Hand-over after the visit to a machine shop that loads lathes and milling machines around the clock. They want a six-axis industrial robot arm that picks parts and swaps its own grippers unattended. We expect to sell 3,000 a year.

What it must do:
- Carry 20 kg at the mounting flange, with the tool changer on top of that.
- Reach 1811 mm from the first axis to the wrist centre.
- Reach 195, 175, 180, 360, 360 and 550°/s on axes 1 to 6.
- Turn at least 300° at the base and 450° at the flange.
- Hold a static load moment of 40 Nm about axes 4 and 5, and 20 Nm about axis 6.
- Repeat within 0.1 mm, and hold its pose when power fails.
- Weigh no more than 300 kg with the changer and its valves, for the shop's crane.

What it must fit:
- Plinths with a top plate 400 mm square and four M16 anchors on a 304 mm square.
- Their pneumatic changer: 118 mm across, 50 mm pilot, six M6 on a 66 mm circle, eight air ports for four gripper functions, and two sensors. The tool ports must be dead while no tool is locked on.
- Their cabinet, which gives 200 V three-phase and 24 V, and air at 6 bar. Everything connects at the base.

Coolant sprays the front of the arm, so they ask for IP67 at forearm and wrist. Lines to the tool have been torn off by machine doors before. Nothing may hang loose between elbow and tool.

We build robots with our own foundry and machine shop. Pieces near a metre long don't fit our mill and go on the router, and our boring head stops at 100 mm.

# The design

**Where the 1811 mm goes**

I split the reach first. The shoulder stands 150 mm ahead of the base axis, the upper arm is 790 mm, and the forearm axis lies 250 mm above the elbow and runs 835 mm to the wrist centre. Stretched out, that is 150 + 790 + √(250² + 835²) = 1811.6 mm. The flange is another 100 mm out.

The worst static case is the arm level and stretched. Centred at the changer's front face, 177 mm ahead of the flange, the 20 kg alone put 20 × 9.81 × 1.94 = 381 Nm on J2 and 20 × 9.81 × 1.15 = 226 Nm on J3. I estimate the arm's own weight at another 800 Nm and 200 Nm. So J2 needs about 1180 Nm and J3 about 430 Nm, just to stand still.

**Getting the lines to the tool**

The torn hoses decide the layout more than the load does. Eight air lines, two for the lock and a sensor cable must go through the forearm and the wrist, so the middle of J4, J5 and J6 stays empty.

The usual place for wrist motors is behind the elbow, with concentric shafts running forward. Those shafts would fill exactly the space that the hoses need. I put the J5 and J6 motors inside the forearm instead, one above the other on its right side, 60 mm off the axis. The J4 motor can't stand in line behind its axis either, so it hangs upright under the elbow's gear case. A fixed pipe with a 50 mm bore then runs through the J4 spindle. The spindle's bore is 72 mm, which leaves (72 − 54) / 2 = 9 mm round the pipe for the wrist motors' wires.

The valves could sit at the base, but then ten hoses would have to bend at J1, J2 and J3. On the tool they would load the wrist. They go on a plate behind the elbow, fed by one 6 mm hose through the arm. The lock valve stays on the supply. The four gripper valves sit behind a normally closed shut-off valve, opened only while a tool is locked on.

**Drives**

J1 to J3 get bought cycloidal reducers, whose main bearings carry the links, so I need no separate joint bearings there.

- J1: a 2.5 kW, 8 Nm motor stands beside a hollow reducer and drives it through 29 and 99 teeth, 122 to 1 in all. Rated torque is 8 × 122 × 0.8 = 781 Nm. I estimate 200 kg·m² about J1 with the arm stretched, so the 2000 Nm peak gives 10 rad/s² and, at best, full speed in about a third of a second.
- J2: the same motor on the axis, 171 to 1, gives 8 × 171 × 0.85 = 1163 Nm, with a 2700 Nm peak. At 175°/s the motor turns 4990 rpm of its 5000. A higher ratio would miss the speed, so I stay at 171, though the rated torque falls just short of the 1180 Nm.
- J3: 1 kW, 4 Nm, 133 to 1, gives 452 Nm at 3990 of 4000 rpm.

The wrist axes use three equal 0.4 kW, 1.3 Nm motors. Each drives a spur pair of 18 and 34 teeth and a hypoid pair. The hypoid pair gives 44 to 1 at J4 and J5 and 29 to 1 at J6 in one stage. At J4 its pinion ends at the ring's teeth, which leaves the middle free. J4 and J5 have 83 to 1: 1.3 × 83 × 0.6 = 65 Nm. J6 has 55 to 1 and ends in a hollow mitre gear: 1.3 × 55 × 0.58 = 41 Nm. Hypoid and mitre gears come as lapped sets, and shims set their mesh.

Crossed roller bearings carry J4 (100 x 140 x 16), J5 (40 x 65 x 10) and the flange (70 x 100 x 13). Each takes thrust and tilt in one row, which keeps the wrist short.

**Iron behind the elbow, aluminium ahead of it**

Weight near J2 costs little torque and stiffness there counts most, so turret and upper arm are ductile iron and the base is cast iron. An aluminium upper arm would need about 170 / 70 = 2.4 times the second moment of area for the same stiffness. From the elbow on, every kilogram acts on a long lever, so elbow housing, forearm and wrist housing are A356. In the head, only the side with the slender J5 journal is ductile iron.

At 3,000 a year, the hollow pieces are sand-cast round cores, with 3 mm of stock on machined faces. Each core needs a way out: the upper arm's hangs in three 40 mm holes, and the forearm's leaves through both ends and the hatch. The upper arm is 995 mm long, so it is faced on the router. Shallow pieces without closed rooms, such as the wrist cover, head ring and head cap, are gravity die-cast. The 140 mm bearing seats at J4 are beyond the boring head and get a measured finishing lap with the cutter.

The two large motor covers are ABS mouldings, with notch sides leaning 4° so that the mould halves shut on each other without slides. Guards, panels and brackets are laser-cut sheet. The J4 spindle, the collars and the flange are turned C45.

**Stopping an overrun at the base**

A block under the turret meets an M16 screw head on the base after 171° either way. Its finger is 20 mm thick and 30 mm wide at the root, 57 mm above the contact. It yields fully at about 20 × 30² / 4 × 355 / 57 = 28 kN. The screw shears at roughly 157 × 0.6 × 1220 = 115 kN. So the block bends first and is replaced. But at 195°/s the stretched arm brings ½ × 200 × 3.4² = 1160 J. That would bend the finger by 1160 / 28 = 41 mm, and it could slip past the head. It must be stronger, though still weaker than the screw, and its size has to be worked out with the harder blow to the block's dowels and the castings. That the castings survive is to be tested.

**Cables**

The harness rises through a fixed 54 mm tube in J1 and twists over 410 mm of free length. It loops beside the shoulder, lies in a covered channel on the upper arm, and loops again at the elbow. The wrist motors have a harness of their own with plugs behind the elbow guard, so the forearm can come off without unpicking the arm.

**Building it**

Turret and J1 reducer are joined on a bench, lowered over the tube and bolted from inside the base. Then come the J2 drive and the upper arm. The elbow is built and shimmed as a unit, and so is the wrist housing with its pinions. The head and the wrist's ring gears, on shims of their own, follow once that housing is on the forearm. The wrist motors enter through the forearm's hatch. Hoses and harness go in while the covers are off, and the gear cases are filled through plugs last.

**Check against the brief**

- Reach: 1811 mm, met.
- Payload: 20 kg is well within J2's peak torque, but slow lifting at full stretch takes about 1180 Nm against 1163 rated. Standing there takes at most 6.9 of the motor's 8 Nm, because friction helps to hold. J3's 452 Nm rated is too close to an estimated 430. The buyer must be asked for the cycle, and mean torque and the life of gears and bearings worked out from it before release. If a motor falls short, it must be a larger one. The duty cycle is to be tested hot.
- Speeds: the motors' top speeds allow each axis its figure, J2 and J3 with under 1% to spare. Lifting 20 kg at full stretch and 175°/s would take 1180 × 3.05 / 0.85 = 4.2 kW from J2's 2.5 kW motor, and 430 × 3.14 / 0.85 = 1.6 kW from J3's 1 kW at its 180°/s, so that can only be a short burst, to be tested. J5 and J6 share gearing: both at full speed in the adding direction would need (360 + 550) / 6 × 55 = 8,300 rpm from a 6,000 rpm motor, so the controller must slow J6.
- Turning: base 340° against 300°, flange 540° against 450°, met.
- Load moments: 65, 65 and 41 Nm rated against 40, 40 and 20, met for each axis alone with the changer's few Nm included. Lifting against both wrist limits at once isn't asked for, and J5 would overheat if it went on for long: J6 is driven through a shaft on J5's axis, so its moment can add to J5's, and 40 + 20 + about 8 Nm for head and changer make 68 against 65. Holding both, as the brief asks, takes at most 68 / 83 = 0.82 of the motor's 1.3 Nm and is met. Also, the changer's front face is 277 mm from J5. A 20 kg load centred there already makes 54 Nm, so long grippers must carry less, which the buyer has yet to accept.
- Repeatability: to be tested. The encoders sit on the motors, so gear play isn't seen. J1's spur pair alone has 2 × 0.08 mm, which makes 0.16 / 74 / 35.75 × 1811 = 0.11 mm at the wrist. It must be cut with less play, or each pose approached from one side.
- Holding without power: every motor has a brake. J2's must hold up to 1180 / 171 = 6.9 Nm and J3's 430 / 133 = 3.2 Nm, to be tested. So that wear can't let the arm fall, they are ordered for 1.3 times that, 9 and 4.2 Nm, and must be tested for it. The wrist motors' brakes are ordered for 1.3 Nm, against the 0.82 Nm that J5 needs at most.
- Mass: 258 kg, of which 8 kg is an estimate for the changer and its equipment. Under 300 kg, met.
- Plinth: foot 343 mm square, 351 mm across the cone, on a 400 mm plate, holes on 304 mm, met.
- Supplies: power, signals and air all enter at the back of the base, met. The six amplifiers must stand in the cabinet, and the buyer has to be asked whether they do.
- Changer: 118 mm across, 50 mm pilot, six M6 on 66 mm, eight ports and two sensor inputs, met. Dead ports: without current the shut-off valve vents them, but the cabinet's program must open it only on the changer's sensors. To be tested. A power failure also vents a closed gripper, so each gripper must hold its part by a spring or by piloted check valves.
- Loose lines: missed in part. They are enclosed in the forearm, but their conduit bows free beside the wrist housing, and the last 100 to 160 mm, from the spacer's windows to the changer's ports and sensor plug, are outside. A cover over the conduit and a shroud round the spacer must enclose them; their room has to be worked out and may cost J5 some travel. At the elbow, the 345 mm supply hose to the regulator and the 320 mm one on to the valves lack clips and must get them. Hose life under twist is to be tested.
- IP67: to be tested. Gear rooms and the wrist motors' room are sealed, but I claim no rating.

Two more weak spots. J3 has only a lug prepared for a hard stop, and J4 to J6 have no stops. J3 must get its stop, and the others stops or monitored limits. And the upper arm's rubber buffer stands in the forearm's path when the arm folds, so the controller must keep them apart.

The model that follows still has the weak stop finger and open hoses. We won't release the arm until both, and the open points above, are put right. The buyer's grippers must hold without air before they carry a part.

design.py (build123d, millimetres) builds the pieces and their assembly, and ends with product, the parts list, where each made piece names the folder of its shop programs. Its other words: bodies: what moves as one, the first standing still; joins: how the copies of a body hold; joints: a tree, each at 0 in the pose drawn; couples: gears, screws, belts and cables; cables: drawn only; order: each copy with the way it comes from, and how far; show: about six seconds of the product at work; stands: false if it is held, hung or bolted down; mounted: what a wall, door or bench holds; yearly: how many are made in a year; spec: the ratings, loads, sizes and flows of such a product; drives: what moves each axis; tools: tool points with their payload; harnesses: wires and cables with their ends, holds and runs, cut to length; tolerances: datums, sizes and fits that matter, by piece. Part 1 of 5:

FILE: design.py
"""Six-axis industrial arm, 20 kg at 1811 mm, with a hollow wrist and a pneumatic tool changer.

Each link has a frame of its own on its joint: x forward, y to the robot's left, z up, with the upper arm
upright and the forearm level. Outlines are lists of corners (u, v, radius); profiles are (radius, level, fillet).
"""
import math
from dataclasses import dataclass
from functools import cache
from types import SimpleNamespace as Sizes

from build123d import *


# ---------------------------------------------------------------- machined features
@dataclass
class Cut:
    """A feature cut from one side ("+X" ... "-Z") at places (the other two coordinates), from top to floor."""
    name: str
    side: str
    at: list
    d: float
    top: float
    floor: float


@dataclass
class Round(Cut):
    """A milled round room. open: the diameter that is hollow already; keep: a spigot that stays."""
    open: float = 0
    keep: float = 0


class Seat(Round):
    """A round that fits, with a lead-in."""


class Undercut(Round):
    """A round that a disc cutter opens behind a narrower way."""


class LineBore(Round):
    """A cored hole that only a boring bar reaches."""


@dataclass
class Flat(Cut):
    """A milled rectangle between two corners; d is the cutter. cored: the depth to which only its walls have stock."""
    cored: float = 0


class Drill(Cut):
    """A drilled hole or counterbore with a flat floor."""


class Relief(Cut):
    """A drilled way whose point leads into the seat behind it."""


class Ream(Cut):
    """A reamed hole."""


@dataclass
class Tap(Cut):
    """A metric thread, coarse unless its pitch is given."""
    pitch: float = 0

    def __post_init__(self):
        self.pitch = self.pitch or PITCH[self.d]


def polar(r, angle, centre=(0, 0)):
    return (centre[0] + r * math.cos(math.radians(angle)), centre[1] + r * math.sin(math.radians(angle)))


def ring(d, count, start=0, centre=(0, 0)):
    return [polar(d / 2, start + 360 * k / count, centre) for k in range(count)]


def grid(us, vs):
    return [(u, v) for u in us for v in vs]


def mirrored(half):
    """A whole outline from its half on the +v side."""
    return half + [(u, -v, *r) for u, v, *r in reversed(half)]


def box(u0, u1, v0, v1, r=0):
    return [(u0, v0, r), (u1, v0, r), (u1, v1, r), (u0, v1, r)]


# ---------------------------------------------------------------- axes and pose
SHOULDER = (150, 525)
UPPER_ARM = 790
ELBOW_RISE = 250
FOREARM = 835
WRIST = 100
POSE = dict(J1=0, J2=-54, J3=46.5, J4=7, J5=67, J6=-28)
TRAVEL = dict(J1=(-170, 170), J2=(-100, 160), J3=(-273, 185), J4=(-200, 200), J5=(-140, 140), J6=(-270, 270))
CENTRE = [(0, 0)]
J3_AT = (0, UPPER_ARM)
J4_AT = (0, ELBOW_RISE)
J5_AT = (FOREARM, 0)

# ---------------------------------------------------------------- shop standards
STOCK = 3  # on machined faces of castings
LEAD = 0.6  # lead-in of seats
EDGE_BREAK = 0.3  # of cut edges that a hand or a hose meets
SLIP = 0.04  # off a spigot that slides in
WIDE_SLIP = 0.15  # off a spigot over 100 across
TIGHT = 0.07  # on a tube that is pressed in
NIP = 0.03  # of a bearing, nut or plug that is pressed in
LIGHT_NIP = 0.01  # of a small ball bearing
RUN = 0.06  # off a shaft that runs
DRAW = 0.15  # stays open in a joint that clamps a bearing's ring, which may be 0.12 narrow
SHIM = 0.5  # picked from 0.2 to 0.8, in steps of 0.02, to the mounting distance marked on each lapped gear set
SLIP_REAMER = {4: 4.02, 5: 5.02, 6: 6.02, 12: 12.05}  # stock sizes, for the piece that slides onto pressed dowels
SLOT_PLAY = 0.6  # along a slot that takes a dowel
SHUT_OFF = math.tan(math.radians(4))  # lean of a moulded notch's sides, where cavity and core shut on each other
PITCH = {3: 0.5, 4: 0.7, 5: 0.8, 6: 1, 8: 1.25, 10: 1.5, 12: 1.75, 16: 2}
FINE = 1.5  # pitch of cable glands (EN 60423) and oil glasses
AIR_THREAD = (9.73, 0.907)  # G1/8
CLEAR = {3: 3.4, 4: 4.5, 5: 5.5, 6: 6.6, 8: 9, 10: 11, 12: 13.5, 16: 18}
CAP_HEAD = {3: (5.5, 2.5), 4: (7, 3), 5: (8.5, 4), 6: (10, 5), 8: (13, 6), 10: (16, 8), 12: (18, 10), 16: (24, 14)}  # ISO 4762: head, key
BUTTON_HEAD = {3: (5.7, 1.65, 2), 4: (7.6, 2.2, 2.5), 5: (9.5, 2.75, 3), 6: (10.5, 3.3, 4), 8: (14, 4.4, 5)}  # ISO 7380: head, height, key
HARD_WASHER = {5: (5.3, 10, 1), 8: (8.4, 16, 2)}  # bore, outside, thickness
SHEET = 2
HEAVY_SHEET = 3
COVER_WALL = 3
CLINCH_HOLE = 8.75  # for a clinch nut M6
COVER_SLEEVE, SLEEVE_FLANGE = 9, 0.8  # steel, under each screw of a plastic cover

# ---------------------------------------------------------------- motors and gearing
LARGE = Sizes(kw=2.5, torque=8, rpm=5000, hold=9, grams=10500, square=130, corner=38, flange=12, stator=125, brake=165, length=205, cap=84, pilot=110, circle=145, bolt=8, shaft=22, collar=6, reach=55, key=6, end_screw=8, rotor=72, sockets=(23, 12))
MEDIUM = Sizes(kw=1, torque=4, rpm=4000, hold=4.2, grams=5000, square=90, corner=28, flange=10, stator=105, brake=140, length=175, cap=72, pilot=80, circle=100, bolt=6, shaft=14, collar=6, reach=32, key=5, end_screw=5, rotor=48, sockets=(17, 12))
SMALL = Sizes(kw=0.4, torque=1.3, rpm=6000, hold=1.3, grams=1600, square=60, corner=10, flange=8, stator=78, brake=106, length=130, cap=44, pilot=50, circle=70, bolt=5, shaft=14, collar=4, reach=30, key=5, end_screw=5, rotor=30, sockets=None)
MOTOR_PILOT = 3
J1_GEARS = Sizes(module=1.5, pinion=29, wheel=99, face=18, backlash=0.08)
WRIST_GEARS = Sizes(module=0.8, pinion=18, wheel=34, face=7, backlash=0.05)
J1_SPAN = J1_GEARS.module * (J1_GEARS.pinion + J1_GEARS.wheel) / 2
WRIST_SPAN = WRIST_GEARS.module * (WRIST_GEARS.pinion + WRIST_GEARS.wheel) / 2
# Cycloidal reducers: levels run from the case's mounting face toward the output.
RV1 = Sizes(ratio=35.75, d=252, case=70, pilot=200, inset=8, nose=(200, 70), carrier=176, end=76, bore=84, case_bolt=10, bolt=12, bolts=ring(140, 9, 20),
            case_bolts=ring(228, 24, 10), sunk=36, spigot=(72, 4), o_rings=(204, 100), grams=(7400, 11300, 1400))
RV2 = Sizes(ratio=171, d=224, case=27, pilot=186, inset=26, nose=(184, 44), carrier=160, end=53, bore=30, case_bolt=8, bolt=12, bolts=ring(116, 12, 15),
            case_bolts=ring(206, 16, 11.25), o_rings=(188, 80), sleeve=36, draw_bolt=110, motor=LARGE, grams=(5700, 8700, 750))
RV3 = Sizes(ratio=133, d=158, case=28, pilot=124, inset=16, nose=(124, 37), carrier=112, end=45, bore=24, case_bolt=6, bolt=8, bolts=ring(80, 12, 15),
            case_bolts=ring(144, 12, 15), o_rings=(127, 55), sleeve=25, draw_bolt=40, motor=MEDIUM, grams=(2400, 3700, 165))
O_RING = 2.5
O_GROOVE = (3.3, 2)
# Wrist drives: levels run from the motor's face. The pinion's teeth stand ahead of the motor's shaft, and its hub runs in an oil seal.
PINION = Sizes(neck=12, hub=32, chip_room=(19.4, 4), way=34)
PINION_SEAL = (25, 37, 7)
WHEEL_AT, WHEEL_HUB = 45, 62
WHEEL_BORE, WHEEL_KEY = 14, 5
THRUST_BEARING = (15, 35, 15.9)
KEEPER = Sizes(d=36, bore=27.5, span=46, ear=13, thick=6)  # holds the bearing against the pinion's thrust
NEEDLE_BEARING = (18, 24, 16)
PINION_BODY, PINION_RELIEF = 24, 25
PINION_HEAD, PINION_WAY = 15.4, 19  # the head's pitch diameter; over its teeth it is 17.8 and passes the needle bearing
HYPOID_ROOT = 1.5  # under the pitch surface; the tips stand 1.2 above it
HYPOID = dict(J4=Sizes(ratio=44, needle=99, head=(106, 123), teeth=(58, 74), grams=(115, 985)),
              J5=Sizes(ratio=44, needle=215, head=(233, 244), teeth=(39, 48), grams=(545, 385)),
              J6=Sizes(ratio=29, needle=215, head=(222, 231), teeth=(49.5, 59.5), grams=(520, 935)))
MITRE = Sizes(module=2.5, teeth=32, face=12, back=44, backlash=0.02)  # off each gear's teeth
TOOL_BORE = 50
CONDUIT = 46

# ---------------------------------------------------------------- base
FOOT = 343
FOOT_THICK = 20
FRONT_RELIEF = 3
BASE_TOP = 240
CARRIER_FLOOR = BASE_TOP - 4
BASE_BACK = -150
BASE_CONE = [(0, -STOCK), (176, -STOCK), (148, 236, 12), (0, 236)]
BASE_SKIRT = [(0, 0), (188, 0), (188, FOOT_THICK - 0.5), (173, FOOT_THICK - 0.5, 12), (170, 42), (0, 42)]
BASE_ROOM = [(0, -STOCK), (160, -STOCK), (135, 208, 15), (0, 208)]
BASE_FACET = [(164, FOOT_THICK), (156, 175), (190, 175), (190, FOOT_THICK)]
FOOT_GAP = 62  # the cone runs down to the floor between the corner lugs
BASE_BOX = (128, 196)
BASE_WINDOW = box(-101, 101, 42, 170, 12)
ANCHORS = grid((-152, 152), (-152, 152))
PANEL, PANEL_THICK = box(-120, 120, 26, 192, 6), 6
PANEL_SCREWS = grid((-109, 109), (38, 109, 180))
J1_STOP_AT, J1_STOP = (140, 0), (16, 25)
STOP_PAD = mirrored([(100, 67), (135, 67, 8), (149, 20, 40), (155.5, 8, 6)])  # its nose runs down the cone until it draws
TUBE = Sizes(d=60, body=62, bore=54, foot=214, top=380)
BASE_CUTS = [
    Flat("floor face", "-Z", [(-205, -205), (205, 205)], 80, -STOCK, 0),
    Flat("front relief", "-Z", [(154, -75), (190, 75)], 20, 0, FRONT_RELIEF),
    Drill("anchor holes", "-Z", ANCHORS, CLEAR[16], 0, FOOT_THICK + 1),
    Round("bolt faces", "-Z", RV1.bolts, 24, 207, 210),
    Flat("top face", "+Z", [(-160, -160), (175, 160)], 80, BASE_TOP + STOCK, BASE_TOP),
    Seat("carrier seat", "+Z", CENTRE, RV1.carrier, BASE_TOP, CARRIER_FLOOR, TUBE.bore),
    Seat("tube seat", "+Z", CENTRE, TUBE.d, CARRIER_FLOOR, TUBE.foot, TUBE.bore - 2),
    Drill("carrier bolt holes", "+Z", RV1.bolts, CLEAR[12], CARRIER_FLOOR, 207),
    Tap("stop thread", "+Z", [J1_STOP_AT], J1_STOP[0], BASE_TOP, BASE_TOP - J1_STOP[1] - 3.5),
    Flat("panel face", "-X", [(-160, 23), (160, 232)], 40, BASE_BACK - STOCK, BASE_BACK),
    Tap("panel threads", "-X", PANEL_SCREWS, 6, BASE_BACK, BASE_BACK + 12),
]
INLET_AT, INLET = (20, 132), (110, 36)  # heavy-duty connector, size 24 B
INLET_SCREWS = grid((INLET_AT[0] - 65, INLET_AT[0] + 65), (INLET_AT[1] - 16, INLET_AT[1] + 16))
BATTERY_AT, BATTERY = (60, 74), 58
BATTERY_SCREWS = grid((BATTERY_AT[0] - 37, BATTERY_AT[0] + 37), (BATTERY_AT[1],))
HOLDER_SCREWS = [(-37, -22), (37, 22)]  # under the lid
AIR_INLET_AT = (-76, 132)
BOARD = Sizes(length=80, width=50, thick=1.6, holes=grid((-35, 35), (-20, 20)), lift=8)
BOARD_AT = (-54, 76)
CABLE_STAY_AT, CABLE_STAY, STAY_SHEET = (4, 48), 125, 4

# ---------------------------------------------------------------- turret
TURRET_FLOOR = 312
TURRET_SKIRT = 303
TURRET_DECK = 345
TURRET_R = 140
J1_PAD = 385
J1_SEAT = J1_PAD - MOTOR_PILOT - O_GROOVE[1]  # the motor's pilot squeezes an O-ring here
J1_MOTOR_AT = polar(J1_SPAN, 100)
J1_GEAR_FLOOR = J1_PAD - LARGE.reach
J1_BEARING, J1_BEARING_AT = (70, 90, 10), 354
J1_SEAL, J1_SEAL_AT = (60, 75, 8), 366
J2_FACE = -73
J2_PAD = 44
TURRET_BACK = -134
TURRET_SIDE = 146
BROW = [(176, TURRET_FLOOR), (250, 470, 60), (250, 625, 100)]
PEDESTAL = [*BROW, (50, 625, 100), (50, TURRET_FLOOR)]
DRUM = [(0, J2_FACE - STOCK), (123, J2_FACE - STOCK), (124, -56, 6), (106, -22, 60), (95, 24), (0, 24)]
DRUM_ROOM = [(0, -80), (88, -80), (88, -44, 5), (66, -36, 8), (60, 18, 10), (22, 18), (22, 50), (0, 50)]
CABLE_WAY = [(40, 392), (98, 392, 8), (98, 350, 8), (176, 350, 8), (216, 440, 8), (40, 440)]
SEAM = [(J2_PAD, 670), (J2_PAD, 525, 80), (60, 470, 80), (104, 362)]
J2_LUG = [(170, TURRET_FLOOR), (210, TURRET_FLOOR, 3), (208, 356, 6), (196, 380), (170, 380)]
J2_REAR_LUG = [(-68, 340), (-57, 438, 3), (-26, 448, 3), (-14, 400, 20), (-14, 340)]  # the bumper meets it at -102 degrees
J2_LUGS_AT = (-82, -52)
J2_LUG_BLEND = {TURRET_FLOOR: [(170, -56), (206, -56), (206, -53), (178, -50, 14), (174, -28)], 358: [(190, -56), (206, -56), (206, -53), (199, -51, 4), (196, -44)]}
# The case's holes are tapped M10 from above and counterbored for M8 from below. Under pedestal and motor the bolts come from below
J1_DECK_BOLTS = RV1.case_bolts[9:20]
J1_FLOOR_BOLTS = RV1.case_bolts[20:] + RV1.case_bolts[:6] + RV1.case_bolts[7:9]
# The block's tapered finger is the weakest link of the J1 stop: it bends to take up an overrun, and the block is then replaced. It is still too weak for an overrun at full speed
STOP_BLOCK = Sizes(thick=20, screws=grid((-5, -63), (324,)), dowels=grid((14, -44), (324,)),
                   outline=[(10, 243, 2), (10, 257, 10), (15, 306, 6), (27, 306, 3), (27, 342, 3), (-76, 342, 3), (-76, 306, 3), (-15, 306, 6), (-10, 257, 10), (-10, 243, 2)])
REAR_EYE_AT, FRONT_EYE_AT, EYE_THREAD = (-146, 48), (198, -42), 21  # for eye bolts DIN 580 M10
TIE_BRACKET = Sizes(width=30, foot=40, tongue=38, narrow=14, holes=grid((-31,), (-8, 8)))
TURRET_TIE_AT = (-12, 0)
LOOP_TIE_AT = (12, 351)
TURRET_CUTS = [
    Round("J1 case face", "-Z", CENTRE, RV1.d + 2, TURRET_SKIRT - STOCK, TURRET_FLOOR, 158),
    Seat("J1 case seat", "-Z", CENTRE, RV1.pilot, TURRET_FLOOR, TURRET_FLOOR + RV1.inset + 1, 158),
    Seat("centre gear bearing seat", "-Z", CENTRE, J1_BEARING[1], J1_BEARING_AT, J1_BEARING_AT + J1_BEARING[2], 62),
    Seat("J1 seal seat", "-Z", CENTRE, J1_SEAL[1], J1_BEARING_AT + J1_BEARING[2], J1_SEAL_AT + J1_SEAL[2], 62),
    Flat("stop face", "-Z", [(-150, -86), (TURRET_BACK, 33)], 12, TURRET_SKIRT, TURRET_DECK + 1),
    Tap("J1 case threads", "-Z", J1_FLOOR_BOLTS, 8, TURRET_FLOOR, TURRET_FLOOR + 16),
    Flat("J1 motor pad", "+Z", [(-135, 10), (49, 190)], 50, J1_PAD + STOCK, J1_PAD),
    Seat("J1 motor seat", "+Z", [J1_MOTOR_AT], LARGE.pilot, J1_PAD, J1_SEAT),
    Round("J1 pinion room", "+Z", [J1_MOTOR_AT], 52, J1_SEAT, 318),
    Tap("J1 motor threads", "+Z", ring(LARGE.circle, 4, 45, J1_MOTOR_AT), 8, J1_PAD, J1_PAD - 15),
    Tap("cable stay threads", "+Z", [(TURRET_TIE_AT[0] + u, v) for u, v in TIE_BRACKET.holes], 5, J1_PAD, J1_PAD - 11),
    Drill("J1 bolt counterbores", "+Z", J1_DECK_BOLTS, 17, TURRET_DECK + 6, 333),
    Drill("J1 bolt holes", "-Z", J1_DECK_BOLTS, CLEAR[10], TURRET_FLOOR, 334),
    Tap("J1 outlet thread", "+Z", [J1_OUTLET_AT := (-50, -40)], 10, J1_PAD, J1_PAD - 13),
    Drill("J1 outlet way", "+Z", [J1_OUTLET_AT], 8.5, J1_PAD - 13, J1_BEARING_AT - 1),
    Tap("rear lifting thread", "+Z", [REAR_EYE_AT], 10, TURRET_DECK + 5, TURRET_DECK + 5 - EYE_THREAD),
    Tap("front lifting thread", "+Z", [FRONT_EYE_AT], 10, 645, 645 - EYE_THREAD),
    Tap("mastering thread", "+Z", [(SHOULDER[0], -40)], 6, 651, 641),
    Round("J2 case face", "-Y", [SHOULDER], 252, J2_FACE - STOCK, J2_FACE, 174),
    Seat("J2 case seat", "-Y", [SHOULDER], RV2.pilot, J2_FACE, J2_FACE + RV2.inset + 1, 170),
    Tap("J2 case threads", "-Y", [(SHOULDER[0] + u, SHOULDER[1] + v) for u, v in RV2.case_bolts], 8, J2_FACE, J2_FACE + 16),
    Tap("loop bracket threads", "-Y", [(LOOP_TIE_AT[0] + v, LOOP_TIE_AT[1] + u) for u, v in TIE_BRACKET.holes], 5, -TURRET_SIDE, 11 - TURRET_SIDE),
    Flat("J2 motor pad", "+Y", [(52, 452), (222, 598)], 20, J2_PAD + STOCK, J2_PAD),
    Seat("J2 motor seat", "+Y", [SHOULDER], LARGE.pilot, J2_PAD, J2_PAD - 4, 42),
    Seat("J2 seal seat", "+Y", [SHOULDER], 52, J2_PAD - 4, 23, 42),
    Tap("J2 motor threads", "+Y", ring(LARGE.circle, 4, 45, SHOULDER), 8, J2_PAD, J2_PAD - 16),
    Tap("cover stay threads", "+Y", STAY_SCREWS := [(70, 532), (70, 554)], 6, J2_PAD, J2_PAD - 12),
    Tap("fixture threads", "+Y", [(58, 321), (-66, 321)], 10, TURRET_SIDE, TURRET_SIDE - 14),
    Tap("grease plug thread", "+Y", [J1_PLUG_AT := (J1_MOTOR_AT[0], 330)], 10, TURRET_SIDE, TURRET_SIDE - 13),
    Drill("grease way", "+Y", [J1_PLUG_AT], 6, TURRET_SIDE - 12, 116),
    Tap("stop threads", "-X", STOP_BLOCK.screws, 12, TURRET_BACK, TURRET_BACK + 18),
    Ream("stop dowel holes", "-X", STOP_BLOCK.dowels, 12, TURRET_BACK, TURRET_BACK + 12),
    Tap("J2 outlet thread", "-X", [J2_OUTLET_AT := (8, 500)], 10, PEDESTAL[-1][0], 63),
    Drill("J2 outlet way", "-X", [J2_OUTLET_AT], 8.5, 63, 100),
]
# The shoulder cover: outlines (x, z) at the rim and at the crown, and the bevel that closes it.
COVER_RIM, COVER_CROWN = J2_PAD + 2, 265
COVER_AT_RIM = [(199, 359, 26), (250, 470, 60), (250, 625, 90), (78, 625, 20), (46, 654, 24), (-94, 654, 50), (-94, 359, 26)]
COVER_AT_CROWN = [(192, 365, 26), (240, 469.5, 60), (240, 615, 64), (70, 615, 20), (38, 644, 24), (-86, 644, 50), (-86, 365, 26)]
COVER_BEVEL = {175: box(-130, 272, 325, 676, 60), COVER_CROWN: box(-42, 196, 390, 578, 26)}
COVER_BLEND = 16
SHOULDER_GATE, GATE_RING = (76, 496), [(9, 0.5), (13, 0.5), (12, -0.4), (10, -0.4)]  # the sprue bush leaves a ring on each cover
COVER_LUG = 12
COVER_NOTCH = (60, 142, 392)  # corner of the notch that clears the J1 motor's pad
COVER_SCREWS = [(1, 60, 518), (0, 98, 420), (2, 65, 140), (4, 66, -3)]  # side of the outline, y, and z (on top: x)

# ---------------------------------------------------------------- upper arm
ARM_PARTING = -156
ARM_WALL = 5
ARM_BACK = -220
ARM_ROWS = [  # z, half width, half width of the outer face, inner face, outer face
    (0, 118, 84, -110, -200), (60, 114, 80, -110, -210), (120, 102, 72, -111, -217), (180, 87, 64, -112, -220), (240, 75, 60, -113, -220),
    (300, 73, 60, -115, -220), (360, 73, 60, -116, -220), (420, 73, 60, -118, -220), (480, 73, 60, -120, -220), (540, 73, 60, -122, -220),
    (600, 73, 60, -124, -220), (660, 73, 60, -126, -220), (705, 74, 60, -127, -219), (750, 76, 60, -128, -203), (790, 77, 58, -128, -176)]
ARM_ROOM = slice(2, 13)
SHOULDER_HUB = [(0, -116), (114, -116), (115, -107), (122, -107, 3), (124, ARM_PARTING), (119, -161, 4), (113, -188, 40), (84, -211, 12), (0, -211)]
SHOULDER_LIP = [(115, -110), (115.5, -100, 1), (121.5, -100, 2), (122, -110)]  # shields the upper half of the reducer
ELBOW_HUB = [(0, -121), (78, -121), (81, ARM_PARTING), (78, -168, 12), (62, -181, 8), (0, -181)]
CORE_HOLES, CORE_HOLE = grid((0,), (275, 445, 615)), 40
BUMPER_AT, SPARE_STOP_AT, BUMPER_FACE = (-18, 206), (37, 206), -86
BUMPER = (45, 27)
J2_OUT, J2_WEB = J2_FACE - RV2.end, -156
J3_FACE, J3_PAD = -85, -50
J3_HUB_FACE, J3_OUT, J3_WEB = -124, J3_FACE - RV3.end, -152
DUCT = Sizes(floor=-192, half=17, start=205, end=665, brim=42, tongue=(24, 52), lean=35, screws=grid((-33, 33), (230, 435, 640)))
ARM_EARTH_AT = (44, 182)
ARM_PADS = [*DUCT.screws, ARM_EARTH_AT]
ARM_CUTS = [
    Round("stop faces", "+Y", [BUMPER_AT, SPARE_STOP_AT], 48, BUMPER_FACE + STOCK, BUMPER_FACE),
    Tap("stop threads", "+Y", [BUMPER_AT, SPARE_STOP_AT], 12, BUMPER_FACE, BUMPER_FACE - 22),
    Round("J2 case relief", "+Y", CENTRE, 190, -116, -120),
    Seat("J2 carrier seat", "+Y", CENTRE, RV2.carrier, -120, J2_OUT),
    Drill("J2 bolt holes", "+Y", RV2.bolts, CLEAR[12], J2_OUT, J2_WEB - 4),
    Round("J3 hub face", "+Y", [J3_AT], 162, -121, J3_HUB_FACE),
    Seat("J3 carrier seat", "+Y", [J3_AT], RV3.carrier, J3_HUB_FACE, J3_OUT),
    Drill("J3 bolt holes", "+Y", J3_BOLTS := [(u, UPPER_ARM + v) for u, v in RV3.bolts], CLEAR[8], J3_OUT, J3_WEB - 8),
    Tap("grease inlets", "+Y", [(0, 0), J3_AT], 8, J2_OUT, J2_WEB - 6),
    Round("J2 bolt face", "-Y", CENTRE, 140, J2_WEB - STOCK, J2_WEB, keep=90),
    Round("J3 bolt face", "-Y", [J3_AT], 98, ARM_PARTING - 1, J3_WEB, keep=60),
    Round("cover and earth pads", "-Y", ARM_PADS, 24, ARM_BACK - 5, ARM_BACK - 2),
    Tap("cover and earth threads", "-Y", ARM_PADS, 6, ARM_BACK - 2, ARM_BACK + 9),
]

# ---------------------------------------------------------------- elbow
CASE_BACK, CASE_FRONT = 65, 200
CASE_OUTLINE = [(-83, 204, 6), (-46, 155, 6), (50, 155, 6), (100, 205, 6), (100, 296, 6), (50, 346, 6), (-44, 346, 6), (-83, 302, 6)]
CASE_NOSE = [(-80, 215, 6), (-35, 169, 6), (38, 169, 6), (82, 215, 6), (82, 285, 6), (37, 333, 6), (-35, 333, 6), (-80, 286, 6)]
NECK = [(67, -70, 4), (172, -70, 6), (186, -36, 10), (186, 34, 10), (160, 88, 8), (67, 88, 4)]
LEDGE_FLOOR, LEDGE_TOP, LEDGE_SIDE = 88, 137, 134
LEDGE = [(88, -72, 8), (184, -72, 12), (204, 31, 14), (190, LEDGE_SIDE, 14), (88, LEDGE_SIDE, 14)]
SHELF = 131
CHEEK = [(-88, -88, 88), (42, -88, 88), (166, 60, 20), (180, 140, 20), (180, 212, 6), (68, 212, 3), (68, 112, 12), (-88, 112, 30)]
SHELF_SCREWS = grid((-62, -6, 40), (-66,))
J4_MOTOR_FACE = 76
J4_PINION_AT, J4_KEEPER_TURN = (130, 34), -25
J4_MOTOR_AT = (J4_PINION_AT[0], J4_PINION_AT[1] + WRIST_SPAN)
J4_THRUST_AT, J4_NEEDLE_END = J4_MOTOR_FACE + WHEEL_HUB, J4_MOTOR_FACE + HYPOID["J4"].needle
J4_PLATE = box(92, 184, 2, 128)
J4_PLATE_SCREWS = [(99, 9), (174, 11), (100, 116), (174, 116)]
J4_PLATE_DOWELS = [(174, 40), (100, 98)]
# A crossed roller bearing carries the forearm; a ball bearing, free along the axis, steadies the spindle behind the ring gear
J4_BEARING, J4_BEARING_AT = (100, 140, 16), 166
J4_REAR_BEARING, J4_REAR_BEARING_AT = (110, 140, 16), 69
J4_BEARING_END = J4_BEARING_AT + J4_BEARING[2]
J4_RETAINER = Sizes(d=155, bore=128, screws=ring(147, 12, 15))
J4_SEAL = (105, 120, 8)
J4_SEAL_AT, J4_REAR_SEAL_AT = 183, 60
J4_ROOM = 156
J4_COVER_SCREWS = [polar(87, a + q, J4_AT) for q in (0, 90, 180, 270) for a in (31, 61)]
OIL_GLASS_AT = (148, 281)
TOP_PAD, TOP_PAD_FACE = box(68, 130, -34, 40, 6), 349.5
J4_FILLERS = grid((108,), (-14, 20))  # filler and vent
J4_OIL_WAY_AT = (111, 17)  # joins the ring gear's room to the spur gears' and their drain
GUARD_FRONT, GUARD_SIDE, GUARD_FLOOR, GUARD_TOP, GUARD_BACK, GUARD_EDGE = 189, 158, -66, 86, 48, -20
GUARD_SCREW, GUARD_TAB_SCREWS = (-12, 16), grid((110, 136), (106,))
EE_SOCKET_AT, AIR_OUTLET_AT = (76, 36), (84, -16)
POST = Sizes(width=30, foot=34, length=180, holes=grid((-26,), (-8, 8)), screws=(14, 164))
POSTS_AT = [(1, -82), (-1, 8)]  # front or rear, z
ELBOW_COVER = [(-106, -142, 48), (71, -142, 48), (71, 4, 30), (-17, 92, 30), (-68, 92, 30), (-106, 56, 30)]
ELBOW_COVER_TOP, ELBOW_COVER_DRAFT = 148, 1
ELBOW_GATE = (-10, -24)
WIRE_NOTCH = (-60, 14, -60, -24)  # for the motor's wires: its ends in y and its sides in z
POST_X = {1: ELBOW_COVER[1][0] - COVER_WALL, -1: ELBOW_COVER[0][0] + COVER_WALL}
POST_SCREWS = [(POST_X[s] + s * u, z + v) for s, z in POSTS_AT for u, v in POST.holes]
SIDE_CLIP_AT, SIDE_SCREW_AT = (98, 174), (94, 217)
REAR_CLIP_AT, J4_COVER_RIM = (87, -2), 58
SHELF_EYES, SHELF_EYE_FACE = [(x, 118) for x, _ in SHELF_SCREWS[:2]], -46
ELBOW_CUTS = [
    Round("J3 case face", "-Y", CENTRE, 166, J3_FACE - STOCK, J3_FACE, 114),
    Seat("J3 case seat", "-Y", CENTRE, RV3.pilot, J3_FACE, J3_FACE + RV3.inset + 1, 26),
    Tap("J3 case threads", "-Y", RV3.case_bolts, 6, J3_FACE, J3_FACE + 14),
    Flat("J3 motor pad", "+Y", [(-135, -135), (82, 78)], 50, J3_PAD + STOCK, J3_PAD),
    Seat("J3 motor seat", "+Y", CENTRE, MEDIUM.pilot, J3_PAD, J3_PAD - 4, 26),
    Seat("J3 seal seat", "+Y", CENTRE, 38, J3_PAD - 4, -64, 26),
    Tap("J3 motor threads", "+Y", ring(MEDIUM.circle, 4), 6, J3_PAD, J3_PAD - 11.5),
    Tap("J3 outlet thread", "+Y", [J3_OUTLET_AT := (-39, 39)], 8, J3_PAD, -71),
    Tap("post threads", "+Y", POST_SCREWS, 5, J3_PAD, J3_PAD - 10.5),
    Tap("guard tab threads", "+Y", GUARD_TAB_SCREWS, 5, LEDGE_SIDE, LEDGE_SIDE - 10),
    Tap("drain plug thread", "+Y", [J4_PLUG_AT := (158, 108)], 10, LEDGE_SIDE + 2, LEDGE_SIDE - 13),
    Drill("drain way", "+Y", [J4_PLUG_AT], 8.5, LEDGE_SIDE - 10, 36),
    Tap("oil glass thread", "+Y", [OIL_GLASS_AT], 16, 106, 92, FINE),
    Drill("oil glass way", "+Y", [OIL_GLASS_AT], 12, 92, 64),
    Tap("accessory threads", "+Y", grid((118,), (230, 278)), 6, 104, 92),
    Tap("clip threads", "+Y", [SIDE_CLIP_AT, SIDE_SCREW_AT], 5, 106, 94),
    Tap("shelf eye threads", "+Y", SHELF_EYES, 6, SHELF_EYE_FACE, SHELF_EYE_FACE - 9),
    Flat("rear face", "-X", [(-110, 150), (135, 375)], 50, CASE_BACK - STOCK, CASE_BACK),
    Seat("gear room", "-X", [J4_AT], J4_ROOM, CASE_BACK, J4_BEARING_AT + DRAW, 150),
    # Seats over 100 across are beyond the boring head and get a compensated finishing lap
    Seat("front bearing seat", "-X", [J4_AT], J4_BEARING[1] - NIP, J4_BEARING_AT + DRAW, J4_BEARING_END, 120),
    Seat("front seal seat", "-X", [J4_AT], J4_SEAL[1], J4_BEARING_END, J4_SEAL_AT + J4_SEAL[2], 102),
    Tap("rear cover threads", "-X", J4_COVER_SCREWS, 5, CASE_BACK, CASE_BACK + 14),
    Tap("mastering threads", "+X", ring(134, 12, 0, J4_AT), 5, CASE_FRONT, CASE_FRONT - 8),
    Tap("guard thread", "+X", [GUARD_SCREW], 5, GUARD_FRONT - SHEET, GUARD_FRONT - 12),
    Flat("motor plate face", "-Z", [(76, -2), (218, 150)], 20, LEDGE_FLOOR - STOCK, LEDGE_FLOOR),
    Flat("spur gear room", "-Z", [(101, 9), (159, 70)], 20, LEDGE_FLOOR, J4_THRUST_AT, cored=45),
    Seat("thrust bearing seat", "-Z", [J4_PINION_AT], THRUST_BEARING[1], J4_THRUST_AT, J4_THRUST_AT + THRUST_BEARING[2] - DRAW),
    Relief("needle bearing relief", "-Z", [J4_PINION_AT], PINION_RELIEF, J4_THRUST_AT + 15, J4_NEEDLE_END - NEEDLE_BEARING[2] - 1),
    Ream("needle bearing seat", "-Z", [J4_PINION_AT], NEEDLE_BEARING[1] - NIP, J4_NEEDLE_END - NEEDLE_BEARING[2] - 1, J4_NEEDLE_END),
    Drill("pinion way", "-Z", [J4_PINION_AT], PINION_WAY, J4_NEEDLE_END, 197),
    Drill("oil way", "-Z", [J4_OIL_WAY_AT], 10, J4_THRUST_AT, 177),
    Tap("keeper threads", "-Z", ring(KEEPER.span, 2, J4_KEEPER_TURN, J4_PINION_AT), 6, J4_THRUST_AT, J4_THRUST_AT + 11.5),
    Ream("dowel holes", "-Z", J4_PLATE_DOWELS, 6, LEDGE_FLOOR, LEDGE_FLOOR + 8),
    Tap("motor plate threads", "-Z", J4_PLATE_SCREWS, 6, LEDGE_FLOOR, LEDGE_FLOOR + 14),
    Flat("shelf pads", "+Z", [(-90, -95), (60, -37)], 50, SHELF + STOCK, SHELF),
    Tap("shelf threads", "+Z", SHELF_SCREWS, 8, SHELF, SHELF - 18),
    Tap("filler and vent threads", "+Z", J4_FILLERS, 10, TOP_PAD_FACE, TOP_PAD_FACE - 13),
    Drill("filler and vent ways", "+Z", J4_FILLERS, 8.5, TOP_PAD_FACE - 13, 322),
]
J4_RETAINER_THREADS = [Tap("retainer threads", "-X", [(u, ELBOW_RISE + v) for u, v in J4_RETAINER.screws], 3, J4_BEARING_AT + DRAW, J4_BEARING_AT + 8)]
SPINDLE = Sizes(rear=58, collar=(92, 102, 146), pilot=(116, 118), waist=110, nose=202, spigot=78, bore=72, room=100, web=156)
SPINDLE_JOURNALS = [(J4_SEAL[0], SPINDLE.rear, J4_REAR_BEARING_AT - 0.5), (J4_REAR_BEARING[0], J4_REAR_BEARING_AT - 0.5, J4_REAR_BEARING_AT + J4_REAR_BEARING[2]),
                    (J4_BEARING[0], J4_BEARING_AT, SPINDLE.nose), (SPINDLE.pilot[0], SPINDLE.collar[1], SPINDLE.pilot[1]),
                    (SPINDLE.spigot - SLIP, SPINDLE.nose, SPINDLE.nose + 4)]  # diameter, from, to
J4_RING_BACK = SPINDLE.collar[1] + SHIM
J4_COLLAR = Sizes(bore=J4_BEARING[0], track=J4_SEAL[0], start=J4_BEARING_END + SHIM, end=SPINDLE.nose)  # its shim is picked so that it ends flush with the nose
FOREARM_BOLTS = ring(88, 10, 18)
J4_RING_BOLTS = ring(132, 8, 22.5)
J4_COVER_BACK = 50
PIPE = Sizes(d=54, spigot=53, start=38, shoulder=56, journal=414, end=436, taper=2)  # both ends are turned to the spigot's size
PIPE_BUSH = Sizes(d=62, bore=PIPE.spigot + 0.3, start=418, end=434, groove=426, boss=71)  # carries the pipe's front end and seals the motor room
PIPE_FLANGE = Sizes(d=126, thick=4, spigot=104, screws=ring(115, 4, 45), glands=[polar(40, a) for a in (73, 107, 287, 253)])  # one gland a cable
POWER_CABLE, ENCODER_CABLE = 5.2, 4  # across their jackets
J4_COVER_CUTS = [
    Round("pipe flange face", "-X", CENTRE, 142, J4_COVER_BACK - STOCK, J4_COVER_BACK, 100),
    Tap("pipe flange threads", "-X", PIPE_FLANGE.screws, 4, J4_COVER_BACK, J4_COVER_BACK + 5.5),
    Tap("clip thread", "-X", [REAR_CLIP_AT], 5, J4_COVER_RIM, CASE_BACK + 2),
    Round("spigot end", "+X", CENTRE, 166, 85 + STOCK, 85, 130),
    Seat("joint face and spigot", "+X", CENTRE, 230, 85, CASE_BACK, keep=J4_ROOM - WIDE_SLIP),
    Seat("rear bearing seat", "+X", CENTRE, J4_REAR_BEARING[1], 85, J4_REAR_BEARING_AT - 0.3, 110),
    Seat("rear seal seat", "+X", CENTRE, J4_SEAL[1], J4_REAR_BEARING_AT - 0.3, J4_REAR_SEAL_AT, 96),
    Round("spindle relief", "+X", CENTRE, J4_SEAL[0] + 3, J4_REAR_SEAL_AT, 57, 96),
    Round("pipe flange seat", "+X", CENTRE, PIPE_FLANGE.spigot, 57, J4_COVER_BACK - 0.5, 96),
    Drill("screw holes", "+X", [(u, v - ELBOW_RISE) for u, v in J4_COVER_SCREWS], CLEAR[5], CASE_BACK, 56),
]
SHELF_PLATE = Sizes(outline=box(-270, 52, -80, 270, 4), thick=10)
BOX_AT, BOX = (-158, 212), Sizes(length=220, width=100, high=60, lid=15, wall=3, feet=grid((-75, 75), (-38, 38)), posts=grid((-102, 102), (-42, 42)))
HOSE_STAY_AT, SHELF_CLIP_AT = (-31, -10), (24, 260)
VALVES_AT, VALVE_SCREWS = (-172, 0), grid((0,), (-68, 52))
REGULATOR_AT, REGULATOR_SCREWS = (-22, 200), [(-13, -26), (13, 26)]

# ---------------------------------------------------------------- forearm
FOREARM_SIDE, FOREARM_HALF, HOOD_SIDE = -94, 76, 52
FOREARM_ROWS = {  # x: upper half of the outline (y, z)
    SPINDLE.nose - STOCK: [(HOOD_SIDE, 22, 9), (18, 60, 9), (-22, 60, 9), (-54, 26, 9)],
    275: [(HOOD_SIDE, 23, 9), (13, 68, 9), (-36, 68, 9), (-58, 42, 9)],
    332: [(HOOD_SIDE, 24, 9), (9, 74, 9), (-88, 74, 6), (FOREARM_SIDE, 68, 6)],
    400: [(HOOD_SIDE, 26, 9), (7, FOREARM_HALF, 9), (-89, FOREARM_HALF, 6), (FOREARM_SIDE, 71, 6)],
    624: [(HOOD_SIDE, 29, 9), (7, FOREARM_HALF, 9), (-89, FOREARM_HALF, 6), (FOREARM_SIDE, 71, 6)]}
FOREARM_ROOM = {
    226: [(46, 20, 5), (14, 56, 5), (-23, 56, 5), (-49, 28, 5)],
    277: [(46, 21, 5), (10, 62, 5), (-33, 62, 5), (-52, 39, 5)],
    352: [(46, 22, 5), (6, 69, 5), (-76, 69, 5), (-81, 60, 5)],
    430: [(46, 24, 5), (4, 70, 5), (-76, 70, 5), (-84, 62, 5)]}
CHANNEL = Sizes(start=438, outline=mirrored([(48, 25, 6), (4, 71, 6), (-15, 71, 5)]), scoop=26, wall=4.5)
TIE_BAR_AT = 348
TIE_BAR = mirrored([(TIE_BAR_AT + u, *rest) for u, *rest in ((22, 72), (13, 72), (13, 44, 2), (-12, 44, 2), (-12, 36, 2), (13, 36, 2))])
HOOD_END = [(598, 60), (598, 4, 6), (612, -15), (640, -15), (640, 60)]
WRIST_FACE = 621
WRIST_MOTOR_FACE = WRIST_FACE - WHEEL_HUB
WRIST_MOTORS_AT = grid((-60,), (37, -37))
PINION_Y = dict(J5=-75, J6=-78)  # the J5 shaft passes over the teeth of the J6 ring
PINIONS_AT = [(y, z - math.copysign(math.sqrt(WRIST_SPAN ** 2 - (y - motor_y) ** 2), z)) for y, (motor_y, z) in zip(PINION_Y.values(), WRIST_MOTORS_AT)]
KEEPER_TURN = -68
WRIST_SEALS_AT = WRIST_MOTOR_FACE + 22
GEAR_BOSS = Sizes(side=-108, half=62, start=583)  # round the spur gears and thrust bearings
SPUR_ROOM_SIDE = -97
SPUR_FILLER_AT = (602, -50)
SPUR_DRAIN_AT = (600, -25)
WRIST_MOTOR_SCREWS, WRIST_MOTOR_SCREWS_AT = [p for at in WRIST_MOTORS_AT for p in ring(SMALL.circle, 4, 45, at)], WRIST_MOTOR_FACE + 18
WRIST_BOLTS = [*grid((-64, -24), (-66, 66)), (-36.5, 0)]
LAND_BOLTS = grid((-102.5,), (-46, 0, 46))  # keep the outer side of the spur gears' room shut
WRIST_DOWELS = grid((-50,), (-68, 68))
PAD, PAD_FACE, PAD_HOLES = box(470, 575, -68, 0, 5), FOREARM_HALF + 1, grid((480, 565), (-58, -10))
PAD_THREAD = 10  # ends clear of the motors' seats
HATCH_POST = (466, 0)
HATCH = Sizes(face=-90, back=-91, gasket=1.5, outline=box(336, 574, -74, 74, 8), window=(352, WRIST_MOTOR_FACE + 1, 70),  # the foam is squeezed by a third
              screws=[*grid((344, 568), (-50, 0, 50)), HATCH_POST])
FOREARM_CUTS = [
    Flat("hatch face", "-Y", [(318, -100), (575, 100)], 20, FOREARM_SIDE - 1, HATCH.face),
    Flat("motor face", "-Y", [(WRIST_MOTOR_FACE - 18, -71), (WRIST_MOTOR_FACE, 71)], 12, HATCH.face, -31.5),
    Tap("hatch threads", "-Y", HATCH.screws, 4, HATCH.face, HATCH.face + 7.5),
    Tap("drain plug thread", "-Y", [SPUR_DRAIN_AT], 10, GEAR_BOSS.side, SPUR_ROOM_SIDE + 3),
    Flat("root face", "-X", [(-80, -85), (80, 85)], 40, SPINDLE.nose - STOCK, SPINDLE.nose),
    Seat("spindle seat", "-X", CENTRE, SPINDLE.spigot, SPINDLE.nose, SPINDLE.nose + 5, 68),
    LineBore("pipe bush seat", "-X", CENTRE, PIPE_BUSH.d, PIPE_BUSH.start, PIPE_BUSH.end, 58),
    Tap("root threads", "-X", FOREARM_BOLTS, 6, SPINDLE.nose, SPINDLE.nose + 16),
    Flat("wrist face", "+X", [(-125, -100), (10, 100)], 40, WRIST_FACE + STOCK, WRIST_FACE),
    Flat("spur gear room", "+X", [(SPUR_ROOM_SIDE, -55), (-55, 55)], 16, WRIST_FACE, WRIST_MOTOR_FACE + PINION.hub + 1),
    Round("seal reliefs", "+X", WRIST_MOTORS_AT, 42, WRIST_FACE, WRIST_SEALS_AT + 9),
    Round("pinion ways", "+X", WRIST_MOTORS_AT, PINION.way, WRIST_SEALS_AT + 9, WRIST_MOTOR_FACE - 1),
    Seat("seal seats", "+X", WRIST_MOTORS_AT, PINION_SEAL[1], WRIST_SEALS_AT + 9, WRIST_SEALS_AT, PINION.way),
    Undercut("motor seats", "+X", WRIST_MOTORS_AT, SMALL.pilot, WRIST_MOTOR_FACE + MOTOR_PILOT + 0.5, WRIST_MOTOR_FACE - 0.5, PINION.way),
    Drill("motor screw counterbores", "+X", WRIST_MOTOR_SCREWS, 9, WRIST_FACE, WRIST_MOTOR_SCREWS_AT),
    Drill("motor screw holes", "+X", WRIST_MOTOR_SCREWS, CLEAR[5], WRIST_MOTOR_SCREWS_AT, WRIST_MOTOR_FACE - 1),
    Tap("wrist threads", "+X", WRIST_BOLTS, 8, WRIST_FACE, WRIST_FACE - 23.5),
    Tap("land threads", "+X", LAND_BOLTS, 5, WRIST_FACE, WRIST_FACE - 14),
    Ream("dowel holes", "+X", WRIST_DOWELS, 6, WRIST_FACE, WRIST_FACE - 8),
    Tap("upper pad threads", "+Z", PAD_HOLES, 8, PAD_FACE, PAD_FACE - PAD_THREAD),
    Tap("filler thread", "+Z", [SPUR_FILLER_AT], 10, FOREARM_HALF, FOREARM_HALF - 13),
    Drill("filler way", "+Z", [SPUR_FILLER_AT], 8.5, FOREARM_HALF - 13, 50),
    Tap("lower pad threads", "-Z", PAD_HOLES, 8, -PAD_FACE, PAD_THREAD - PAD_FACE),
]

# ---------------------------------------------------------------- wrist
WRIST_FLANGE = 646
BOLT_SEATS = WRIST_FLANGE - STOCK
WRIST_INNER, WRIST_OUTER, WRIST_CROWN = -59, -95, -107
J5_FACE, J5_SWEEP = -59.5, 95  # machined as far as the head sweeps it
GASKET = Sizes(thick=1, back=WRIST_OUTER - 0.8)  # squeezed by a fifth
WRIST_END = [(765, 60, 30), (FOREARM - 30, 74, 14), (FOREARM + 50, 74, 16), (FOREARM + 76, 46, 16)]
WRIST_OUTLINE = mirrored([(640, 57), *WRIST_END])
WRIST_COVER = mirrored([(FOREARM - 84, 26, 12), *WRIST_END[1:]])
WRIST_RIB = [(640, -70), (640, -18), (654, -18, 8), (746, -61), (746, -70)]
WRIST_COVER_SCREWS = [(FOREARM + u, v) for u, v in ((71, 0), *mirrored([(70, 44), (42, 69), (-24, 69), (-55, 45)]), (-79, 0))]
WRIST_COVER_SEATS, WRIST_COVER_ROOM = WRIST_OUTER - 5, [(0, -90), (61.5, -90), (61, WRIST_CROWN + 4, 3), (0, WRIST_CROWN + 4)]
WRIST_PLUGS, WRIST_PLUG_FACE = grid((FOREARM,), (-48, 48)), WRIST_CROWN - 4  # drain and filler
J5_BEARING, J5_BEARING_AT = (40, 65, 10), -66.5  # crossed rollers, preloaded by their maker
J5_SEAL = (50, 62, 5)
HEAD_BACK, HEAD_SPLIT, CAP_FACE = -58, -38, -26
J5_COLLAR = Sizes(bore=47, track=J5_SEAL[0], start=J5_BEARING_AT + 0.5, end=HEAD_BACK)
J5_BEARING_END = J5_BEARING_AT - J5_BEARING[2]
RING_ROOM, GEAR_FLOOR = 121, J5_BEARING_END + DRAW

WRIST_NEEDLE_END = WRIST_MOTOR_FACE + HYPOID["J5"].needle
RETAINER = Sizes(d=80, bore=57.5, screws=ring(71, 12, 150)[1:], flat=(34, 150))  # the flat passes the J5 pinion
WRIST_CUTS = [
    Flat("cover face", "-Y", [(730, -95), (935, 95)], 40, WRIST_OUTER - STOCK, WRIST_OUTER),
    Round("ring gear room", "-Y", [J5_AT], RING_ROOM, WRIST_OUTER, GEAR_FLOOR, 46),
    Seat("J5 bearing seat", "-Y", [J5_AT], J5_BEARING[1] - NIP, GEAR_FLOOR, J5_BEARING_AT, 46),
    Round("bearing shoulder", "-Y", [J5_AT], RETAINER.bore, J5_BEARING_AT, J5_BEARING_AT + 3, 46),
    Tap("retainer threads", "-Y", [(FOREARM + u, v) for u, v in RETAINER.screws], 3, GEAR_FLOOR, J5_BEARING_END + 8),
    Tap("cover threads", "-Y", WRIST_COVER_SCREWS, 4, WRIST_OUTER, WRIST_OUTER + 10.5),
    Flat("land bolt seats", "-Y", [(BOLT_SEATS, -70), (BOLT_SEATS + 16, 70)], 10, GEAR_BOSS.side, -96.5),
    *(Flat("bolt seats", side, [(BOLT_SEATS, -116), (BOLT_SEATS + 16, -7)], 10, hand * FOREARM_HALF, hand * 57.6) for side, hand in (("+Z", 1), ("-Z", -1))),
    Flat("head face", "+Y", [(FOREARM - J5_SWEEP, -100), (935, 100)], 40, J5_FACE + STOCK, J5_FACE),
    Seat("J5 seal seat", "+Y", [J5_AT], J5_SEAL[1], J5_FACE, J5_FACE - J5_SEAL[2], 46),
    Flat("middle bolt seat", "+Y", [(BOLT_SEATS, -15), (BOLT_SEATS + 16, 15)], 10, -21, -46),
    Flat("joint face", "-X", [(-125, -100), (10, 100)], 40, WRIST_FACE - STOCK, WRIST_FACE),
    Seat("thrust bearing seats", "-X", PINIONS_AT, THRUST_BEARING[1], WRIST_FACE, WRIST_FACE + THRUST_BEARING[2] - DRAW),
    Relief("needle bearing reliefs", "-X", PINIONS_AT, PINION_RELIEF, WRIST_FACE + 15, WRIST_NEEDLE_END - NEEDLE_BEARING[2] - 1),
    Ream("needle bearing seats", "-X", PINIONS_AT, NEEDLE_BEARING[1] - NIP, WRIST_NEEDLE_END - NEEDLE_BEARING[2] - 1, WRIST_NEEDLE_END),
    *(Drill(f"{axis} pinion way", "-X", [at], PINION_WAY, WRIST_NEEDLE_END, WRIST_MOTOR_FACE + HYPOID[axis].head[1] + 0.5) for axis, at in zip(PINION_Y, PINIONS_AT)),
    Tap("keeper threads", "-X", [p for at in PINIONS_AT for p in ring(KEEPER.span, 2, KEEPER_TURN, at)], 6, WRIST_FACE, WRIST_FACE + 11.5),
    Drill("bolt holes", "-X", WRIST_BOLTS, CLEAR[8], WRIST_FACE, WRIST_FLANGE + 1),
    Drill("land bolt holes", "-X", LAND_BOLTS, CLEAR[5], WRIST_FACE, WRIST_FLANGE + 1),
    Ream("dowel holes", "-X", WRIST_DOWELS, SLIP_REAMER[6], WRIST_FACE, WRIST_FLANGE),
]
WRIST_COVER_CUTS = [
    Flat("joint face", "+Y", [(730, -95), (935, 95)], 40, GASKET.back + STOCK, GASKET.back),
    Round("screw notches", "-Y", WRIST_COVER_SCREWS, 13, WRIST_CROWN, WRIST_COVER_SEATS),
    Drill("screw holes", "-Y", WRIST_COVER_SCREWS, CLEAR[4], WRIST_COVER_SEATS, WRIST_OUTER + 0.5),
    Tap("oil plug threads", "-Y", WRIST_PLUGS, 8, WRIST_PLUG_FACE, WRIST_PLUG_FACE + 11),
]
HEAD_HALF = 64
RING_REAR, RING_FRONT, CAP_REAR = 34, 66, 24
HEAD_OUTLINE = mirrored([(RING_REAR + STOCK, HEAD_HALF), (-62, HEAD_HALF, 62)])
SIDE_BOLTS, CAP_BOLTS = grid((-52.5, -43), (-58.5, 58.5)), grid((-32.5, -23), (-58.5, 58.5))
NOTCH_SCREWS = grid((13,), (-58.5, 58.5))
CAP_SCREWS = [*(polar(55, a) for a in range(120, 241, 40)), *NOTCH_SCREWS]
RIM_SCREWS, RIM_SEATS = [polar(52, a) for a in range(-72, 73, 36)], CAP_REAR + STOCK  # draw the cap's free side onto the ring
RING_DOWELS, CAP_DOWELS = grid((-48,), (-44, 44)), grid((-6,), (-54, 54))
HUB_END, HUB_SCREWS, HUB_DOWELS = -79.5, ring(31.5, 6), ring(31.5, 3, 30)
# Both gears push the cross shaft toward the shoulder of its double-row bearing; a needle bearing carries its outer end
CROSS_BEARING, CROSS_BEARING_AT = (20, 37, 13), -46
CROSS_BEARING_END = CROSS_BEARING_AT - CROSS_BEARING[2]
CROSS_NEEDLE = (17, 23, 12)
MITRE_ROOM = 87
WRIST_SLEEVE = Sizes(d=50, bore=47, collar=51, start=17, shoulder=23, end=42)  # shuts the gears off from the conduit
HEAD_SIDE_CUTS = [
    Flat("cap face", "+Y", [(-85, -85), (60, 85)], 40, HEAD_SPLIT + STOCK, HEAD_SPLIT),
    Round("mitre gear room", "+Y", CENTRE, MITRE_ROOM, HEAD_SPLIT, -MITRE.back - 1),
    Seat("inner bearing seat", "+Y", CENTRE, CROSS_BEARING[1] - LIGHT_NIP, -MITRE.back - 1, CROSS_BEARING_END),
    Round("bearing shoulder", "+Y", CENTRE, 30, CROSS_BEARING_END, CROSS_BEARING_END - 2),
    Ream("cap dowel holes", "+Y", CAP_DOWELS, 5, HEAD_SPLIT, HEAD_SPLIT - 6),
    Tap("cap threads", "+Y", CAP_SCREWS, 4, HEAD_SPLIT, HEAD_SPLIT - 10),
    Round("hub end", "-Y", CENTRE, 58, HUB_END - STOCK, HUB_END),
    Round("back", "-Y", CENTRE, 156, HEAD_BACK - STOCK, HEAD_BACK, keep=60),
    Seat("bearing journal", "-Y", CENTRE, 76, HUB_END, J5_BEARING_AT, keep=J5_BEARING[0]),
    Seat("collar seat", "-Y", CENTRE, 76, J5_BEARING_AT, J5_COLLAR.end, keep=J5_COLLAR.bore),
    Seat("needle bearing seat", "-Y", CENTRE, CROSS_NEEDLE[1] - NIP, HUB_END, CROSS_BEARING_END - 1),
    Tap("ring gear threads", "-Y", HUB_SCREWS, 5, HUB_END, HUB_END + 12),
    Ream("dowel holes", "-Y", HUB_DOWELS, 5, HUB_END, HUB_END + 6),
    Flat("ring face", "+X", [(-78, -85), (-18, 85)], 40, RING_REAR + STOCK, RING_REAR),
    Tap("ring threads", "+X", SIDE_BOLTS, 5, RING_REAR, RING_REAR - 10),
    Ream("ring dowel holes", "+X", RING_DOWELS, 5, RING_REAR, RING_REAR - 6),
]
J6_BEARING, J6_BEARING_AT = (70, 100, 13), 62
J6_SEAL, J6_INNER_SEAL, J6_INNER_SEAL_AT = (75, 90, 8), (50, 58, 4), 40
BLACK_RING = Sizes(d=116, front=88, screws=ring(107, 16, 11.25), head=84)
